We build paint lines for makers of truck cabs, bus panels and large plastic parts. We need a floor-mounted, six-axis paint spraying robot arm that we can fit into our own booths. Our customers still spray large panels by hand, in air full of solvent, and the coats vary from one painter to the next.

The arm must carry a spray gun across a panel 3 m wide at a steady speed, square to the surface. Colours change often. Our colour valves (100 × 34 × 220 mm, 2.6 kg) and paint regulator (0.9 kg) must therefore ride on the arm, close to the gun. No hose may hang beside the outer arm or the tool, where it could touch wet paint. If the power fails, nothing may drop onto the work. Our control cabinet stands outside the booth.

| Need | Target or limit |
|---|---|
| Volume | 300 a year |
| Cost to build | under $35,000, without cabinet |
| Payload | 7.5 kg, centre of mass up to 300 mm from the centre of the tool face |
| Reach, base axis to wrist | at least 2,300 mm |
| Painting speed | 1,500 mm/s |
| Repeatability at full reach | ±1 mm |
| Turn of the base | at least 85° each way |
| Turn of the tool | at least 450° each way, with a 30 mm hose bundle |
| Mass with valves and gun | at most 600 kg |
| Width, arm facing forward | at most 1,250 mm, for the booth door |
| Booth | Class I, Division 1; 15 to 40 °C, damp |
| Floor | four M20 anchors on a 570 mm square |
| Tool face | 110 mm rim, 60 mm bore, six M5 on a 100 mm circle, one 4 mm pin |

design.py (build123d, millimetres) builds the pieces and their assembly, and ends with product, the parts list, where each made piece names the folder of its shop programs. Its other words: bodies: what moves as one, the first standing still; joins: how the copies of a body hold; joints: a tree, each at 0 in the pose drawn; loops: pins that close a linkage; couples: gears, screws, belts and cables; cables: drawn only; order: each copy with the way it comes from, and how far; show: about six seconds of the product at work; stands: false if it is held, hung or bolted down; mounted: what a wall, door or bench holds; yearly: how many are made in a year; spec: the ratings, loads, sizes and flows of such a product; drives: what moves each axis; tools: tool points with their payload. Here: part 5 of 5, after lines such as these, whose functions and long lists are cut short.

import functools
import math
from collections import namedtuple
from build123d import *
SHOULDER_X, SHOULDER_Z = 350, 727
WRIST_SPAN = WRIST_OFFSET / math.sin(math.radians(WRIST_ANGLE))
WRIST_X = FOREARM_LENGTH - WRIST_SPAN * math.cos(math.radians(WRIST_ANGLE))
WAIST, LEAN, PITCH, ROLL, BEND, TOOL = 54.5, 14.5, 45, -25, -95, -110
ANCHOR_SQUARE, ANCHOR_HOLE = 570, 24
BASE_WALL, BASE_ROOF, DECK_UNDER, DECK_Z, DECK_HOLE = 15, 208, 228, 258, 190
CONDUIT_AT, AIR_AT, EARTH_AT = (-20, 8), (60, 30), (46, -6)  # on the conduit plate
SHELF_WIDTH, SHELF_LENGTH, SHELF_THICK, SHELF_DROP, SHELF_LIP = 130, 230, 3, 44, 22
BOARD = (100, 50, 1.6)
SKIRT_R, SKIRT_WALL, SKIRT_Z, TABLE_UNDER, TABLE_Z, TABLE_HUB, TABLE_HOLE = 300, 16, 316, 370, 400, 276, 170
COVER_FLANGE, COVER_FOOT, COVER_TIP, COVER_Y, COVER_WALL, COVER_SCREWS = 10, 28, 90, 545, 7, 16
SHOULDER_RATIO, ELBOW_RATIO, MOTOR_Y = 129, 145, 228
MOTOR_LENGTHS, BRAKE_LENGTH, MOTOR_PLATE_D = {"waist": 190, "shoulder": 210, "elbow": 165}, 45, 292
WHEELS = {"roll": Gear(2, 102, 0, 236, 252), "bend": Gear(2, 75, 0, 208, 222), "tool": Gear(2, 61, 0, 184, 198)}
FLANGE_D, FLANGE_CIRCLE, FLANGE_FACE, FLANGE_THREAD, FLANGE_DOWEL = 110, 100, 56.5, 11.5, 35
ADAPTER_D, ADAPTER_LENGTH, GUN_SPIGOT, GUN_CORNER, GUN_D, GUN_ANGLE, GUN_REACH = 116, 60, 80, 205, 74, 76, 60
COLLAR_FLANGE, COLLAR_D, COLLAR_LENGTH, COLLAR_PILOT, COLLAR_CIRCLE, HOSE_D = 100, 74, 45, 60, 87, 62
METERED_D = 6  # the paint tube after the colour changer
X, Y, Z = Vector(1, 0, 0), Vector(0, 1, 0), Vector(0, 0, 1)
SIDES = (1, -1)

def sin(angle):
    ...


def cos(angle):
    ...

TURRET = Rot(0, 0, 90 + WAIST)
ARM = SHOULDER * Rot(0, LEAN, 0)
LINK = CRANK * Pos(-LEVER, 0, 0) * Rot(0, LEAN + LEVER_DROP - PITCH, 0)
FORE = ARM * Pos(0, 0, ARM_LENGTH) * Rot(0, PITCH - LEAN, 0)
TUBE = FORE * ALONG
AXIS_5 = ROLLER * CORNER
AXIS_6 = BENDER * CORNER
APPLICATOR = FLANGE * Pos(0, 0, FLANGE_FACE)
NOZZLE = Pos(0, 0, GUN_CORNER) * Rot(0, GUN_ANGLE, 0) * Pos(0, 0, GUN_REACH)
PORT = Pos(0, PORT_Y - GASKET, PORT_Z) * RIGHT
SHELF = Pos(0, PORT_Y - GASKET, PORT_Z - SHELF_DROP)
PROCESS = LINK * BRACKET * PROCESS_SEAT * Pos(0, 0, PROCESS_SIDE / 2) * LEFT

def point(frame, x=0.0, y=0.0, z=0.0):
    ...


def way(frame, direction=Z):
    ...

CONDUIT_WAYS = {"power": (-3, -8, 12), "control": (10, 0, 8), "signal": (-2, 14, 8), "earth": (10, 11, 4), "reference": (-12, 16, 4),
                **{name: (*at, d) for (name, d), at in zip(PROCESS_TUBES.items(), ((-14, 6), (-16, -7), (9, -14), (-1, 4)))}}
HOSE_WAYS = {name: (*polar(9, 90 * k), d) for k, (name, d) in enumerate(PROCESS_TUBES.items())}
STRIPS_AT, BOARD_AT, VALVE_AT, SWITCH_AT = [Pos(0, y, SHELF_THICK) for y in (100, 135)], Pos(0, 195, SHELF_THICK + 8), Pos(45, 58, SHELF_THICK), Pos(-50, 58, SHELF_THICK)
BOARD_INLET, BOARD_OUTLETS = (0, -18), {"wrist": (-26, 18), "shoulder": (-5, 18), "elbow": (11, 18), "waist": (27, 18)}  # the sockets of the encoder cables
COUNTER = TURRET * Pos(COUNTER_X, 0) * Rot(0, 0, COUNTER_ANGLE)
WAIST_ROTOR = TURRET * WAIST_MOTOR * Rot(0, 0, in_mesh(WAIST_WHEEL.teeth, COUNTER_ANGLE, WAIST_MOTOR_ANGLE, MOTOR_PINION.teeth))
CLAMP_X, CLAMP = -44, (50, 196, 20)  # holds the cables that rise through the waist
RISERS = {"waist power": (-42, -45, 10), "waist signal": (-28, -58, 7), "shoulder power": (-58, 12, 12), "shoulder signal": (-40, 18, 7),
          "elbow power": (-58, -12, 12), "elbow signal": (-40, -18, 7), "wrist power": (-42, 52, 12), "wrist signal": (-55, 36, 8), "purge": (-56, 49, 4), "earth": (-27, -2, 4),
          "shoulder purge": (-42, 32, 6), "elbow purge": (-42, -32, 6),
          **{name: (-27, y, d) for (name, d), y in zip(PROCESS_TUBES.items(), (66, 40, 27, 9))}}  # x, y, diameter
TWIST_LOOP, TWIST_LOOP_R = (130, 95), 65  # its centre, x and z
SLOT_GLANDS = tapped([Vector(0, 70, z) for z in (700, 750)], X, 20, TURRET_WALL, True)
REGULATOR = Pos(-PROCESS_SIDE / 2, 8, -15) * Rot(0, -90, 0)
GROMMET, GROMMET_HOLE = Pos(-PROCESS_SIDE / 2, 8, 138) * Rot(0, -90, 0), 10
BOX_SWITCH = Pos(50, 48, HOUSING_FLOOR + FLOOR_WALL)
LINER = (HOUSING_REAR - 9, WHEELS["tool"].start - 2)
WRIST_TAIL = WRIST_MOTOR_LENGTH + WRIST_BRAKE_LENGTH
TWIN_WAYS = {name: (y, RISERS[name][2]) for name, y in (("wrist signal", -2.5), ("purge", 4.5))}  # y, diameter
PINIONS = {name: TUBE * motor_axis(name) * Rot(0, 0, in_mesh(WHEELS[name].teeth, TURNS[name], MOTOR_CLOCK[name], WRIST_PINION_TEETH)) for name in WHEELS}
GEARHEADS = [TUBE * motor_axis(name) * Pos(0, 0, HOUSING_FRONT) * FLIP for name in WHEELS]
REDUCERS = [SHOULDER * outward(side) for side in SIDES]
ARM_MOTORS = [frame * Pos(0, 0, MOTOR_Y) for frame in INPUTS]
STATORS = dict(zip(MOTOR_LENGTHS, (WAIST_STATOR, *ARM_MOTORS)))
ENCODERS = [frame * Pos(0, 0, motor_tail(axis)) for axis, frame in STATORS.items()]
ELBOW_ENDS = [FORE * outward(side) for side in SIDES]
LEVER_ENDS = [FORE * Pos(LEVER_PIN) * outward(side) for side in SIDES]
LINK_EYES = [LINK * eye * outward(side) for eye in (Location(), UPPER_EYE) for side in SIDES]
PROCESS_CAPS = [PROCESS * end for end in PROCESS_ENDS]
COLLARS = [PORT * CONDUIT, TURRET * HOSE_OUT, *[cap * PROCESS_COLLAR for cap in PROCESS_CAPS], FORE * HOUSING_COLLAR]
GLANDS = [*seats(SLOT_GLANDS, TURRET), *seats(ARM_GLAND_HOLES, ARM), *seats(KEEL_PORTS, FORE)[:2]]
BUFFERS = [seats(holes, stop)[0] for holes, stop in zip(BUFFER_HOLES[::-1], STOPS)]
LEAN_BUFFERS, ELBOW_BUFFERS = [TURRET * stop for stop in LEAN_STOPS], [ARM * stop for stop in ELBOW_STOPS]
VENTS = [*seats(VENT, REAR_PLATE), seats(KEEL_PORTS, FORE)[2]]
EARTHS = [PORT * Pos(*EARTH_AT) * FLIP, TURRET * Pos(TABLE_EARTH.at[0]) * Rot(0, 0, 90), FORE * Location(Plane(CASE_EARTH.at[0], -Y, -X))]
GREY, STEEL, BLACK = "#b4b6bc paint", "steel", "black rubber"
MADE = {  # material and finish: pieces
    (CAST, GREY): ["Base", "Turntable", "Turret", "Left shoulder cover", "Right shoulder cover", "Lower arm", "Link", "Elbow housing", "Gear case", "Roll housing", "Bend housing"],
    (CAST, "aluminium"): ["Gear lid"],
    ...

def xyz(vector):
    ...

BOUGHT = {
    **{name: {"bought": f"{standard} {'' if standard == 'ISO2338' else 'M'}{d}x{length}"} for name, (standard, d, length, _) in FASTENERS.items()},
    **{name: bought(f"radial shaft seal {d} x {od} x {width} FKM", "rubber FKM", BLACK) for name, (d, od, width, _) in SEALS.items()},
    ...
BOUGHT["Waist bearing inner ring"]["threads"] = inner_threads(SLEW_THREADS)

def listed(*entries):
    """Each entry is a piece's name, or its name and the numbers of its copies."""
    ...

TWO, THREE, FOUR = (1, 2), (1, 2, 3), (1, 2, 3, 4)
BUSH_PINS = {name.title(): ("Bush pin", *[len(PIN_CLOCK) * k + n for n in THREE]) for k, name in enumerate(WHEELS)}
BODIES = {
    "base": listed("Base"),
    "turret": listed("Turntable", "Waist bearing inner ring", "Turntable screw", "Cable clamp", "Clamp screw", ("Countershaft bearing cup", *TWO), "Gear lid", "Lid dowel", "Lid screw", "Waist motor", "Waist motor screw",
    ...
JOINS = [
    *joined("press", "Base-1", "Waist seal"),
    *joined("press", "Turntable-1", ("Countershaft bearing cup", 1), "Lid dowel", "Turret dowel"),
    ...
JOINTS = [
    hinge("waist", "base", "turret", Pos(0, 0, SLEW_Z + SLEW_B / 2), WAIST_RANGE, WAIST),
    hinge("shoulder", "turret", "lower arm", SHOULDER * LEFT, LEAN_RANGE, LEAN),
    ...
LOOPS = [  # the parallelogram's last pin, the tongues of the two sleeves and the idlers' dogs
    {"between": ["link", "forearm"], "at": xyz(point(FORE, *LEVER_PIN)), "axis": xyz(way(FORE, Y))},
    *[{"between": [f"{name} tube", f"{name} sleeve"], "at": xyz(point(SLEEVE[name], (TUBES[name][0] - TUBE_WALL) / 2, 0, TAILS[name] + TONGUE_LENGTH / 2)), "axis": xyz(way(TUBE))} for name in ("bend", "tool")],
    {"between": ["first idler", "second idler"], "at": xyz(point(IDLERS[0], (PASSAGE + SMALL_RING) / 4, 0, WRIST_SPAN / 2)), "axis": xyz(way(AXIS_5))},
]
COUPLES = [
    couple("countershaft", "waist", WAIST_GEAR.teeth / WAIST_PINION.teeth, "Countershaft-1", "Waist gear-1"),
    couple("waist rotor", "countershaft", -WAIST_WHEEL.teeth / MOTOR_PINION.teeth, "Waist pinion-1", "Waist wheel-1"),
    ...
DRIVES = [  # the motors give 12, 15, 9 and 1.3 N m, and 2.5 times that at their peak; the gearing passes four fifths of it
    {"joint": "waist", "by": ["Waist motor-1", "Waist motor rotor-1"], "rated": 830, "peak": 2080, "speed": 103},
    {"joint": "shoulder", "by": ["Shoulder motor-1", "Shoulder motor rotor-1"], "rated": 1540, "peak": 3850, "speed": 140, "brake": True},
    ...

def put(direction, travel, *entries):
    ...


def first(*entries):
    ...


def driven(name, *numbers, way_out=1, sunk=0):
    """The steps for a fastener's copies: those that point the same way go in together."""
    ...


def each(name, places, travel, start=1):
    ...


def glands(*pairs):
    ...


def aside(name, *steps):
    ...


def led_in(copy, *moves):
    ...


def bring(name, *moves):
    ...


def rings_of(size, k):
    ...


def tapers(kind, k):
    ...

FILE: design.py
def arm_drive(k, joint):
    out = way(REDUCERS[k - 1])
    return [
        *put(out, 60, ("Reducer O-ring", k)),
        *aside(f"{joint} motor plate", first(("Motor plate", k)), put(out, 30, ("Motor plate seal", k)), put(out, 30, ("Grease nipple", 2 * k, 2 * k + 1))),
        *bring(f"{joint} motor plate", out * 150), *driven("Reducer screw", *range(12 * k - 11, 12 * k + 1)),
        *aside(f"{joint} motor", first(*[f"{joint.title()} motor{part}" for part in ("", " rotor", " brake")]), put(out, 40, ("Encoder", k + 1)), driven("Arm encoder screw", *range(4 * k - 3, 4 * k + 1)),
               put(way(ARM_MOTORS[k - 1], X), 30, ("Motor key", k + 1)), put(-out, 70, f"{joint.title()} input gear"), driven("Input gear screw", k)),
        *bring(f"{joint} motor", out * 200), *driven("Arm motor screw", *range(4 * k - 3, 4 * k + 1)),
    ]


def wrist_motor_steps(k, name):
    return [*aside(f"{name} motor", first(("Wrist motor", k), ("Wrist motor shaft", k), ("Wrist motor brake", k), ("Wrist encoder", k)), put(way(PINIONS[name], X), 20, ("Wrist pinion key", k)),
                   aside(f"{name} pinion", first(f"{name.title()} pinion"), put(-AHEAD, 70, *rings_of("Pinion", k))), bring(f"{name} pinion", AHEAD * 50),
                   put(AHEAD, 70, ("Wrist pinion washer", k)), driven("Wrist pinion screw", k, sunk=55)), *bring(f"{name} motor", AHEAD * -120)]


def earthing(k):
    return [*put(way(EARTHS[k - 1]), 15, ("Earth lug", k)), *put(way(EARTHS[k - 1]), 15, ("Earth washer", k)), *driven("Earth screw", k)]


def bush(name):
    return [*put(AHEAD, 160, f"{name} bush"), *driven(*BUSH_PINS[name])]


def drive_tube_steps(name, front, *rear):
    piece = name.title()
    return [*aside(f"{name} tube", first(f"{piece} wheel"), *[put(-AHEAD, 30, *rings) for rings in rear], put(AHEAD, 60, *front), put(AHEAD, 60, f"{piece} tube"), driven(f"{piece} wheel pin")),
            *bring(f"{name} tube", AHEAD * 1100)]


def sleeve(name, bevel, k, out, distance):
    """A small bearing is pressed onto the tail of its bevel, and the two slide in together."""
    return [*aside(name, first(bevel), put(-out, 40, *rings_of("Small", k))), *bring(name, out * distance)]


AHEAD, LEFTWARD, REARWARD, OUT_5, OUT_6 = way(TUBE), way(TURRET, Y), way(TURRET, -X), way(AXIS_5), way(AXIS_6)
ORDER = [
    *aside("base", first("Base"), put(-Z, 30, "Floor gasket"), put(-Z, 30, "Floor plate"), driven("Floor screw")), {"put": ["@base"]},
    *put(Z, 100, ("Anchor stud", *FOUR)), *put(Z, 70, ("Anchor washer", *FOUR)), *put(Z, 70, ("Anchor nut", *FOUR)),
    *put(Z, 100, "Waist bearing outer ring", "Waist bearing inner ring"), *driven("Waist bearing screw", sunk=20),
    *put(Z, 100, "Waist gear"), *driven("Waist gear screw", sunk=20), *put(Z, 40, "Waist seal"),
    *put(Z, 100, ("Stop block", *TWO)), *driven("Stop screw", sunk=20), *each("Stop buffer", BUFFERS, 20),
    *aside("connections", first("Conduit plate"), earthing(1), put(Y, 30, "Terminal shelf"), put(Y, 15, ("Shelf lock washer", *TWO)), driven("Shelf screw"),
           put(Z, 30, ("Terminal strip", *TWO), "Purge valve", "Pressure switch", ("Board standoff", *FOUR)), driven("Terminal screw"), driven("Standoff screw"),
           put(Z, 30, "Encoder board"), driven("Board screw"), put(-Y, 30, ("Hose collar", 1), "Air fitting"), driven("Conduit collar screw"), put(-Y, 60, "Conduit insert")),
    *put(-Y, 30, "Conduit gasket"), *bring("connections", Y * -280), *driven("Conduit plate screw"),
    *aside("turntable", first("Turntable"), put(Z, 100, *tapers("Countershaft", 1)), driven("Lid dowel"), driven("Turret dowel"), put(-Z, 140, "Countershaft"), put(Z, 100, "Countershaft spacer"),
           led_in("Countershaft key-1", way(COUNTER, X) * 6, Z * 60), put(Z, 70, "Waist wheel"), put(Z, 40, *tapers("Countershaft", 2)), put(Z, 20, "End washer"),
           put(Z, 20, "Countershaft lock washer"), driven("Countershaft screw")),
    *bring("turntable", Z * 120), *driven("Turntable screw", sunk=55), *put(Z, 30, "Cable clamp"), *driven("Clamp screw"), *earthing(2),
    *put(Z, 70, "Gear lid"), *driven("Lid screw"), *put(Z, 30, ("Grease nipple", 1)),
    *aside("waist motor", first("Waist motor", "Waist motor rotor"), put(Z, 40, ("Encoder", 1)), driven("Waist encoder screw"), put(way(WAIST_ROTOR, X), 30, ("Motor key", 1)),
           put(-Z, 70, "Waist pinion"), driven("Waist pinion screw")),
    *bring("waist motor", Z * 120), *driven("Waist motor screw"),
    *put(Z, 350, "Turret"), *driven("Turret screw"), *driven("Tail screw"),
    *put(Z, 50, ("Eye bolt", *TWO), ("Hose collar", 2)), *driven("Turret collar screw"), *put(Z, 60, "Hose insert"), *glands(1),
    *put(LEFTWARD, 200, "Shoulder reducer case", "Shoulder reducer output"), *put(-LEFTWARD, 200, "Elbow reducer case", "Elbow reducer output"),
    *aside("crank and link", first("Link"), *[put(way(eye), 40, *tapers("Link", k)) + put(way(eye), 30, ("Link seal", k)) for k, eye in enumerate(LINK_EYES, 1)],
           aside("crank", first("Crank"), put(LEFTWARD, 70, "Crank pin"), driven("Crank pin screw", 1)), bring("crank", LEFTWARD * -90),
           put(LEFTWARD, 20, ("Link shim", 1)), put(LEFTWARD, 40, ("Link cap", 1)), driven("Crank pin screw", 2)),
    *bring("crank and link", LEFTWARD * 8, way(ARM) * 450), *driven("Crank hub screw", sunk=16),
    *aside("lower arm", first("Lower arm"), *[put(way(end), 50, *tapers("Elbow", k)) + put(way(end), 30, ("Elbow seal", k)) for k, end in enumerate(ELBOW_ENDS, 1)], glands(2, 3),
           each("Arm buffer", ELBOW_BUFFERS, 40, 3)),
    *bring("lower arm", LEFTWARD * -5, way(ARM, X) * 400), *driven("Arm hub screw", sunk=16), *each("Arm buffer", LEAN_BUFFERS, 20),
    *arm_drive(1, "shoulder"), *arm_drive(2, "elbow"),
    *aside("elbow housing", first("Elbow housing"), driven("Gear case dowel"), glands(4), each("Purge vent", VENTS[1:], 30, 2), put(-AHEAD, 30, ("Hose collar", 5)), driven("Elbow collar screw"),
           put(way(FORE), 30, ("Pressure switch", 2)), driven("Switch screw")),
    *bring("elbow housing", way(FORE) * 200),
    *put(LEFTWARD, 200, "Elbow shaft"), *each("Elbow shim", ELBOW_ENDS, 30), *each("Lug shim", ELBOW_ENDS, 30), *each("Elbow cap", ELBOW_ENDS, 50), *driven("Elbow cap screw"),
    *put(LEFTWARD, 100, "Link shaft"), *each("Link shim", LEVER_ENDS, 30, 2), *each("Link cap", LEVER_ENDS, 40, 2), *driven("Link shaft screw"),
    *aside("forearm", first("Gear case"), earthing(3), put(-AHEAD, 30, ("Grease nipple", 6)),
           *[wrist_motor_steps(k, name) for k, name in enumerate(WHEELS, 1)], driven("Gearhead screw"),
           drive_tube_steps("tool", rings_of("Middle", 2), rings_of("Middle", 1)), bush("Tool"), drive_tube_steps("bend", rings_of("Large", 1)), bush("Bend"),
           drive_tube_steps("roll", rings_of("Large", 2)), aside("bearing plate", first("Bearing plate"), put(-AHEAD, 40, "Gear case seal")), bring("bearing plate", AHEAD * 900),
           driven("Bearing plate screw"), put(AHEAD, 900, "Forearm cone"), driven("Cone screw", sunk=80), bush("Roll"), put(AHEAD, 800, "Forearm shell")),
    *bring("forearm", AHEAD * 340), *driven("Gear case screw", sunk=60), *put(-AHEAD, 470, "Hose liner"),
    *aside("wrist", first("Roll housing"),
           aside("bend sleeve", first("Bend bevel"), put(OUT_5, 50, *rings_of("Large", 5)),
                 sleeve("first idler", ("Idler bevel", 1), 2, -OUT_5, 50), sleeve("second idler", ("Idler bevel", 2), 3, OUT_5, 50)), bring("bend sleeve", OUT_5 * 60),
           put(OUT_5, 50, "Bend retainer"), driven("Bend retainer screw"), put(OUT_5, 40, ("Wrist seal", 2)), put(OUT_5, 60, ("Wrist shim", 2)), put(OUT_5, 60, "Bend housing"), driven("Bend housing screw"),
           aside("tool bevel", first("Tool bevel"), put(OUT_6, 30, *rings_of("Middle", 3))), bring("tool bevel", OUT_6 * 50),
           put(OUT_6, 30, "Tool retainer"), driven("Tool retainer screw"), put(OUT_6, 20, "Flange seal"),
           aside("tool flange", first("Tool flange"), driven("Flange dowel")), bring("tool flange", OUT_6 * 30), driven("Flange screw"),
           aside("drive sleeves", first("Bend drive bevel"), put(-AHEAD, 60, *rings_of("Large", 4)), sleeve("tool sleeve", "Tool drive bevel", 1, AHEAD, 80)),
           bring("drive sleeves", AHEAD * -60), put(-AHEAD, 60, "Roll hub"), driven("Roll hub screw"),
           aside("wrist mount", first("Wrist mount"), put(AHEAD, 20, ("Wrist seal", 1))), bring("wrist mount", AHEAD * -60), put(-AHEAD, 70, *rings_of("Large", 3)),
           put(-AHEAD, 60, ("Wrist shim", 1)), put(-AHEAD, 60, "Retaining ring")),
    *bring("wrist", AHEAD * 80), *driven("Mount screw"),
    *put(OUT_6, 30, "Applicator adapter"), *driven("Adapter screw", sunk=20), *put(OUT_6, 50, "Applicator neck"), *driven("Neck screw"), *put(way(APPLICATOR * NOZZLE), 40, "Spray head", "Air cap"),
    *aside("process box", first("Process box"), put(way(PROCESS), 320, "Colour changer"), put(way(PROCESS, Y), 40, "Process bracket"), driven("Process box screw"),
           put(way(PROCESS * REGULATOR), 30, "Paint regulator"), driven("Regulator screw", sunk=34), put(way(PROCESS * GROMMET), 15, "Grommet"),
           each("Process cap", PROCESS_CAPS, 40), driven("Process cap screw"), each("Hose collar", COLLARS[2:4], 30, 3), driven("Process collar screw")),
    *bring("process box", way(LINK, -X) * 80), *driven("Bracket screw"),
    *put(way(FORE), 200, "Hood seal"), *put(way(FORE), 200, "Motor hood"), *put(way(FORE), 15, ("Hood lock washer", *FOUR)), *driven("Hood screw"),
    *put(LEFTWARD, 300, ("Cover gasket", 1)), *put(LEFTWARD, 300, "Left shoulder cover"), *put(-LEFTWARD, 300, ("Cover gasket", 2)), *put(-LEFTWARD, 300, "Right shoulder cover"), *driven("Cover screw"),
    *put(REARWARD, 30, "Rear gasket"), *put(REARWARD, 30, "Rear cover"), *driven("Rear cover screw"), *put(REARWARD, 30, ("Purge vent", 1)),
]


def on(body, frame, x, y, z, direction):
    return [body, xyz(point(frame, x, y, z)), xyz(way(frame, Vector(direction).normalized()))]


def cable(d, finish, *through):
    return {"d": d, "finish": finish, "through": list(through)}


def backward(points):
    return [[body, at, xyz(-Vector(direction))] for body, at, direction in points[::-1]]


def from_conduit(name):
    x, y, _ = CONDUIT_WAYS[name]
    return [on("base", COLLARS[0], x, y, z, -Z) for z in (175, -15)]


def from_shelf(x, y, z):
    return [on("base", SHELF, x, y, z, Z)]


def riser(name, finish, start, *onward):
    """Round a slack loop in the base, which takes up the twist, and up through the waist to the clamp."""
    x, y, d = RISERS[name]
    r = TWIST_LOOP_R + x - CLAMP_X
    loop = [on("base", TURRET, TWIST_LOOP[0] + r * sin(a), y, TWIST_LOOP[1] - r * cos(a), (cos(a), 0, sin(a))) for a in (0, 90, 180)]
    return cable(d, finish, *start, on("base", TURRET, x + 15, y + 25, 125, (1, -0.6, 0)), *loop, on("base", TURRET, x, y, DECK_UNDER - 10, Z),
                 *[on("turret", TURRET, x, y, TABLE_Z + z, Z) for z in (-5, CLAMP[2] + 2)], *onward)


def socket(at):
    return point(BOARD_AT, *at, BOARD[2] + 8)


def to_lug(body, k):
    return [on(body, EARTHS[k], 0, -38, 24, (0.3, 0, -1)), on(body, EARTHS[k], 0, -20, 3, Y)]


def to_arm_motor(side, z):
    return on("turret", TURRET, 30, side * 170, z - 90, (1, side * 0.3, 0.8)), on("turret", TURRET, 170, side * 215, z, (0.6, side * 0.8, 0))


def to_power_socket(axis):
    return on("turret", STATORS[axis], 84, 0, MOTOR_LENGTHS[axis] - 60, Z)


def through_gland(body, k, inward):
    ends = [on(body, GLANDS[k], 0, 0, z, Z * -inward) for z in (30, -26)]
    return ends[::inward]


def to_elbow_box(k, shift=0):
    """Out of the turret, up the inside of the lower arm and into the elbow box, with a loop for the shoulder's travel and one for the elbow's."""
    y = 60 + 24 * k
    points = [on("turret", TURRET, -95, 70 - 20 * k, SLOT_GLANDS.at[k].Z - 80, Z), *through_gland("turret", k, -1),
              on("turret", TURRET, 72, y, 620, -Z), on("turret", TURRET, 140, y, 520, X), on("turret", TURRET, 195, y, 600, Z),
              on("turret", TURRET, 105, y, 815, Z), on("lower arm", ARM, -150, y, 230 + 45 * k, Z),
              *through_gland("lower arm", 2 + k, 1), on("lower arm", ARM, 30 - 25 * k, 30, 470, Z), on("lower arm", ARM, 5 + 25 * k, -30, 620, Z), *through_gland("lower arm", 4 + k, -1),
              on("lower arm", ARM, -170 - 20 * k, -175, 860 + 35 * k, Z), *through_gland("forearm", 6 + k, 1), on("forearm", FORE, *JUNCTIONS[k], Z)]
    return [[body, xyz(Vector(at) + LEFTWARD * shift), direction] for body, at, direction in points]


def hose_frames(start, bends, end, share):
    """A quarter of a rib apart, over that share of a hose's length which goes with the link; the rest flexes."""
    line = Edge.make_spline([point(start, z=COLLAR_LENGTH), *[point(ARM, *p) for p in bends], point(end, z=COLLAR_LENGTH)], [way(start), -way(end)])
    count = round(4 * share * line.length / RIB_PITCH)
    return [Location(Plane(line @ t, way(ARM, Y).cross(line % t), line % t)) for t in (share * k / count for k in range(count + 1))]


def along_hose(name, x=0, y=0, inside=10, beyond=30):
    start, frames, body, end = HOSES[name]
    return [on("link", start, x, y, inside, Z), *[on("link", frame, x, y, 0, Z) for frame in frames[::-16][::-1]], on(body, end, x, y, beyond, -Z)]


def ribbed_hose(name):
    """Its rib is drawn only where it goes with the link"""
    r = (HOSE_D - RIB_D) / 2
    return [cable(2 * r, HOSE, *along_hose(name)),
            cable(RIB_D, HOSE, *[on("link", frame * Rot(0, 0, 90 * k), r, 0, 0, (0, 2 * math.pi * r, RIB_PITCH)) for k, frame in enumerate(HOSES[name][1])][1:])]


def coiled(name):
    """Along the lower hose as a preformed coil, which runs out straight at both ends and opens as the hose stretches."""
    (x, y, _), frames = HOSE_WAYS[name], HOSES["lower"][1]
    wound = [min(1, k / COIL_RUN_OUT, (len(frames) - 1 - k) / COIL_RUN_OUT) for k in range(len(frames))]
    coil = [point(frame * Rot(0, 0, 360 * COIL_TURNS * sum(wound[:k]) / sum(wound)), *Vector(x, y) * (1 + wound[k] * (COIL_R / math.hypot(x, y) - 1))) for k, frame in enumerate(frames)]
    start, *_, end = along_hose("lower", x, y, -6, 14)
    return [start, *[on("link", Location(), *p, after - before) for before, p, after in zip(coil[:1] + coil, coil, coil[1:] + coil[-1:])], end]


def process_tube(name, finish, *onward):
    """In one length from the conduit through the waist and the lower hose into the process box."""
    (u, v, _), (x, y, _) = CONDUIT_WAYS[name], HOSE_WAYS[name]
    return riser(name, finish, [*from_conduit(name), on("base", COLLARS[0], u + 16, v + 24, -80, (0, 0.4, -1))], on("turret", TURRET, x - 42, y + 145, 570, (0, 0.6, 1)),
                 on("turret", COLLARS[1], x, y, -40, Z), *backward(coiled(name)), *onward)


def through_wrist(x=0, y=0):
    return [*[on("forearm", TUBE, x, -y, z, Z) for z in (LINER[1], WRIST_X - 35)], on("wrist", AXIS_5, x, -y, WRIST_SPAN / 2, Z), *[on("flange", APPLICATOR, x, y, z, Z) for z in (-15, GUN_CORNER - 45)]]


def to_gun(name):
    """From the process box through the upper hose, the liner, the drive tubes and the hollow wrist."""
    x, y, _ = HOSE_WAYS[name]
    return (*along_hose("upper", x, y, -6), *through_wrist(x, y), on("flange", APPLICATOR * NOZZLE, x / 2, 0.75 * y, -16, Z))


RIB_D, RIB_PITCH = 9, 17
COIL_R, COIL_TURNS, COIL_RUN_OUT, SLEEVE_D = 22, 6, 14, 30
HOSES = {  # the lower one is a polyurethane stretch hose on a steel wire, 250 long when closed and 1000 when open
    "lower": (COLLARS[3], hose_frames(COLLARS[3], [(-342, -5, 330), (-354, 90, 200)], COLLARS[1], 0.55), "turret", COLLARS[1]),
    "upper": (COLLARS[2], hose_frames(COLLARS[2], [(-212, 212, 932), (-192, 215, 1065), (-212, 200, 1180), (-266, 120, 1298), (-232, 24, 1306)], COLLARS[4], 0.6), "forearm", COLLARS[4]),
}
JUNCTIONS = [(x, -62, 120) for x in (-148, -180)]
TERMINAL_Z, HOSE, WHITE, BLUE, GREEN = SHELF_THICK + 20, "#b4b6bc rubber", "white plastic", "blue plastic", "green plastic"
# Supply, from the controller's cabinet through the conduit to the shelf. The cabinet holds the fuses, the encoders' battery and the stop circuit, which opens the amplifiers' contactor
#   200 V three-phase from six servo amplifiers, 40 A peak (axes 1 to 3) and 8 A peak (axes 4 to 6): 18 terminals, then a cable to each main motor and one to the three wrist motors.
#   Protective earth, 6 mm2: a lug on the conduit plate and one on the turntable, then a core in each motor cable and a lug on the gear case.
#   90 V DC, 1.1 A, from the brake output: 2 terminals, then a pair in the shoulder's, the elbow's and the wrist motors' cable; in the elbow box it branches into each wrist motor's lead, 0.1 A a brake.
#   24 V DC, 0.5 A, from the purge unit: 4 terminals, then the purge valve and, in series, the two pressure switches that free the amplifiers; a pair in the wrist motors' cable reaches the elbow box's.
#   5 V DC, 2 A, from the axis card through a barrier: encoder board, then a cable to each main encoder and one to the three wrist encoders.
#   6 V DC from the battery through a barrier: a core of its own beside the 5 V, so that each encoder keeps its count while the power is off.
# Purge air goes from the air fitting to the valve, and from there through the base and the turret to the rear vent, and by a tube through the elbow box to its vent.
# Two more tubes lead it to the far ends of the shoulder covers, from where it sweeps back along the motors and through the cheeks to the rear vent
# A tube through the conduit's insert gives the base's pressure switch the outside air to compare with.
# Paint goes through the colour changer and the regulator to the gun, beside the atomising air and the trigger's pilot air.
CABLES = [
    cable(HOSE_D, "zinc steel", on("base", COLLARS[0], 0, 0, 140, -Z), on("base", COLLARS[0], 0, 0, 10, -Z)),
    *[cable(CONDUIT_WAYS[name][2], finish, *from_conduit(name), on("base", SHELF, *end, (0, 0.5, -1)))
      for name, finish, end in (("power", BLACK, (-22, 94, TERMINAL_Z)), ("control", BLACK, (-4, 129, TERMINAL_Z)), ("signal", BLUE, socket(BOARD_INLET)))],
    cable(4, GREEN, *from_conduit("earth"), *to_lug("base", 0)),
    riser("earth", GREEN, [*backward(to_lug("base", 0)), on("base", SHELF, 14, 70, 100, (0, 1, 0.5))], on("turret", TURRET, -40, 70, 480, Y), *to_lug("turret", 1)),
    cable(4, GREEN, on("forearm", FORE, *JUNCTIONS[0], Z), on("forearm", FORE, -90, -80, 222, X), *to_lug("forearm", 2)),
    *[cable(4, BLACK, *from_shelf(x, 129, TERMINAL_Z), on("base", SHELF * unit, 0, 14, 36, -Y)) for x, unit in ((40, VALVE_AT), (-49, SWITCH_AT))],
    cable(4, BLUE, *from_conduit("reference"), on("base", SHELF * SWITCH_AT, 0, 0, 50, -Z)),
    cable(4, BLACK, on("forearm", FORE, *JUNCTIONS[0], Z), on("forearm", FORE, -125, 0, 190, Y), on("forearm", FORE * BOX_SWITCH, -14, 0, 36, X)),

    riser("waist power", BLACK, from_shelf(22, 106, TERMINAL_Z), to_power_socket("waist")),
    riser("waist signal", BLACK, from_shelf(*socket(BOARD_OUTLETS["waist"])), on("turret", TURRET, -32, -72, 640, Z), on("turret", ENCODERS[0], 44, 0, 25, -X)),
    *[riser(f"{axis} power", BLACK, from_shelf(-13 - 13 * side, 106, TERMINAL_Z), *to_arm_motor(side, SHOULDER_Z), to_power_socket(axis)) for axis, side in zip(("shoulder", "elbow"), SIDES)],
    *[riser(f"{axis} signal", BLACK, from_shelf(*socket(BOARD_OUTLETS[axis])), *to_arm_motor(side, SHOULDER_Z - 50),
            on("turret", TURRET, 235, side * (MOTOR_Y + MOTOR_LENGTHS[axis] + 10), SHOULDER_Z - 30, (0.2, side, 0.2)), on("turret", coder, 44, 0, 25, -X))
      for axis, side, coder in zip(("shoulder", "elbow"), SIDES, ENCODERS[1:])],
    riser("wrist power", HOSE, from_shelf(-45, 135, TERMINAL_Z), *to_elbow_box(0)),
    riser("wrist signal", HOSE, from_shelf(*socket(BOARD_OUTLETS["wrist"])), *to_elbow_box(1, TWIN_WAYS["wrist signal"][0])),
    *[cable(7, BLACK, on("forearm", FORE, *JUNCTIONS[0], Z), on("forearm", frame, -36, 0, WRIST_TAIL + 20, -Z), on("forearm", frame, -36, 0, 205, -Z)) for frame in GEARHEADS],
    *[cable(5, BLACK, on("forearm", FORE, *JUNCTIONS[1], Z), on("forearm", frame, 0, 0, WRIST_TAIL + 44, -Z)) for frame in GEARHEADS],
    cable(6, BLUE, on("base", PORT, *AIR_AT, 0, -Z), on("base", SHELF, 66, 34, 74, (0.4, 1, 0)), on("base", SHELF, 92, 58, 48, -Z), on("base", SHELF * VALVE_AT, 17, 0, 20, -X)),
    riser("purge", HOSE, [on("base", SHELF * VALVE_AT, -17, 0, 25, -X), on("base", SHELF, 8, 85, 60, (0, 1, 1))], *to_elbow_box(1, TWIN_WAYS["purge"][0])),
    *[riser(f"{axis} purge", BLUE, [on("base", SHELF * VALVE_AT, 10 * side, 20, 34, Y), on("base", SHELF * VALVE_AT, 10 * side, 70, 70, (0, 1, 1))],
            on("turret", TURRET, -45, side * 125, 490, (0.4, side, 0.4)), *to_arm_motor(side, SHOULDER_Z - 100), on("turret", TURRET, 250, side * (COVER_Y - 40), 650, (0.2, side, 0)))
      for axis, side in zip(("shoulder", "elbow"), SIDES)],
    *ribbed_hose("lower"), *ribbed_hose("upper"),
    *[process_tube(name, finish, on("link", PROCESS, x, 38, -110, Z)) for name, finish, x in (("paint", WHITE, 10), ("pilot", BLACK, -10))],
    cable(METERED_D, WHITE, on("link", PROCESS, 0, 22, 45, -Y), on("link", PROCESS, -22, -6, 15, (-0.4, 0, -1)), *[on("link", PROCESS * REGULATOR, 0, 0, z, Z) for z in (-8, 0)]),
    cable(METERED_D, WHITE, on("link", PROCESS * REGULATOR, 72, 0, 28, X), on("link", PROCESS * GROMMET, -26, 0, 28, X), *[on("link", PROCESS * GROMMET, 0, 0, z, -Z) for z in (3, -8)], *to_gun("paint")),
    *[process_tube(name, finish, *to_gun(name)) for name, finish in (("air", BLUE), ("trigger", WHITE))],
    cable(SLEEVE_D, WHITE, *through_wrist()),  # a convoluted PTFE sleeve, tied to the tubes at both ends, keeps them off the drive tube and the bevels' teeth
]


PASSES = [  # the gun stays square to an upright panel 3 m wide, and crosses it at 1500 mm/s, then back again 250 lower
    [(43, 18, 10, -24, -46, -235), (23, -4, 11, -22, -70, -236), (-3, -11, 8, -28, -98, -240), (-29, 1, 8, -30, -108, -259), (-46, 28, 2, -31, -116, -271)],
    [(-47, 31, 12, -25, -113, -275), (-31, 6, 20, -20, -103, -268), (-6, -7, 21, -12, -89, -258), (21, -1, 23, -7, -61, -259), (42, 21, 22, -6, -39, -260)],
]


def stroke(seconds, waist, lean, pitch, roll, bend, tool, steady=False):
    """A move to these angles of the axes, counted from their zero marks."""
    return {"move": {"waist": waist - WAIST, "shoulder": lean - LEAN, "elbow": pitch - lean - (PITCH - LEAN), "roll": roll - ROLL, "bend": bend - BEND, "tool": tool - TOOL}, "seconds": seconds, "steady": steady}


product = {
    "name": "Paint robot",
    "yearly": 300,
    "pieces": {**{name: {"folder": name.lower().replace(" ", "_"), "material": material, "finish": finish} for (material, finish), names in MADE.items() for name in names}, **BOUGHT},
    "bodies": BODIES,
    "joins": JOINS,
    "joints": JOINTS,
    "loops": LOOPS,
    "couples": COUPLES,
    "drives": DRIVES,
    "tools": [{"on": "Tool flange-1", "at": xyz(APPLICATOR.position), "payload_kg": 7.5}],
    "cables": CABLES,
    "order": ORDER,
    "show": [*[stroke(0.5 if k else seconds, *angles, steady=k > 0) for seconds, line in zip((1, 0.3), PASSES) for k, angles in enumerate(line)], stroke(1, WAIST, LEAN, PITCH, ROLL, BEND, TOOL)],
    "stands": False,
    "mounted": listed("Base", ("Anchor stud", *FOUR)),
    "spec": {"grams": 515000,
             "mates": [["Base-1", f"holes {ANCHOR_SQUARE}"], ["Tool flange-1", f"PCD {FLANGE_CIRCLE}"]]},
}
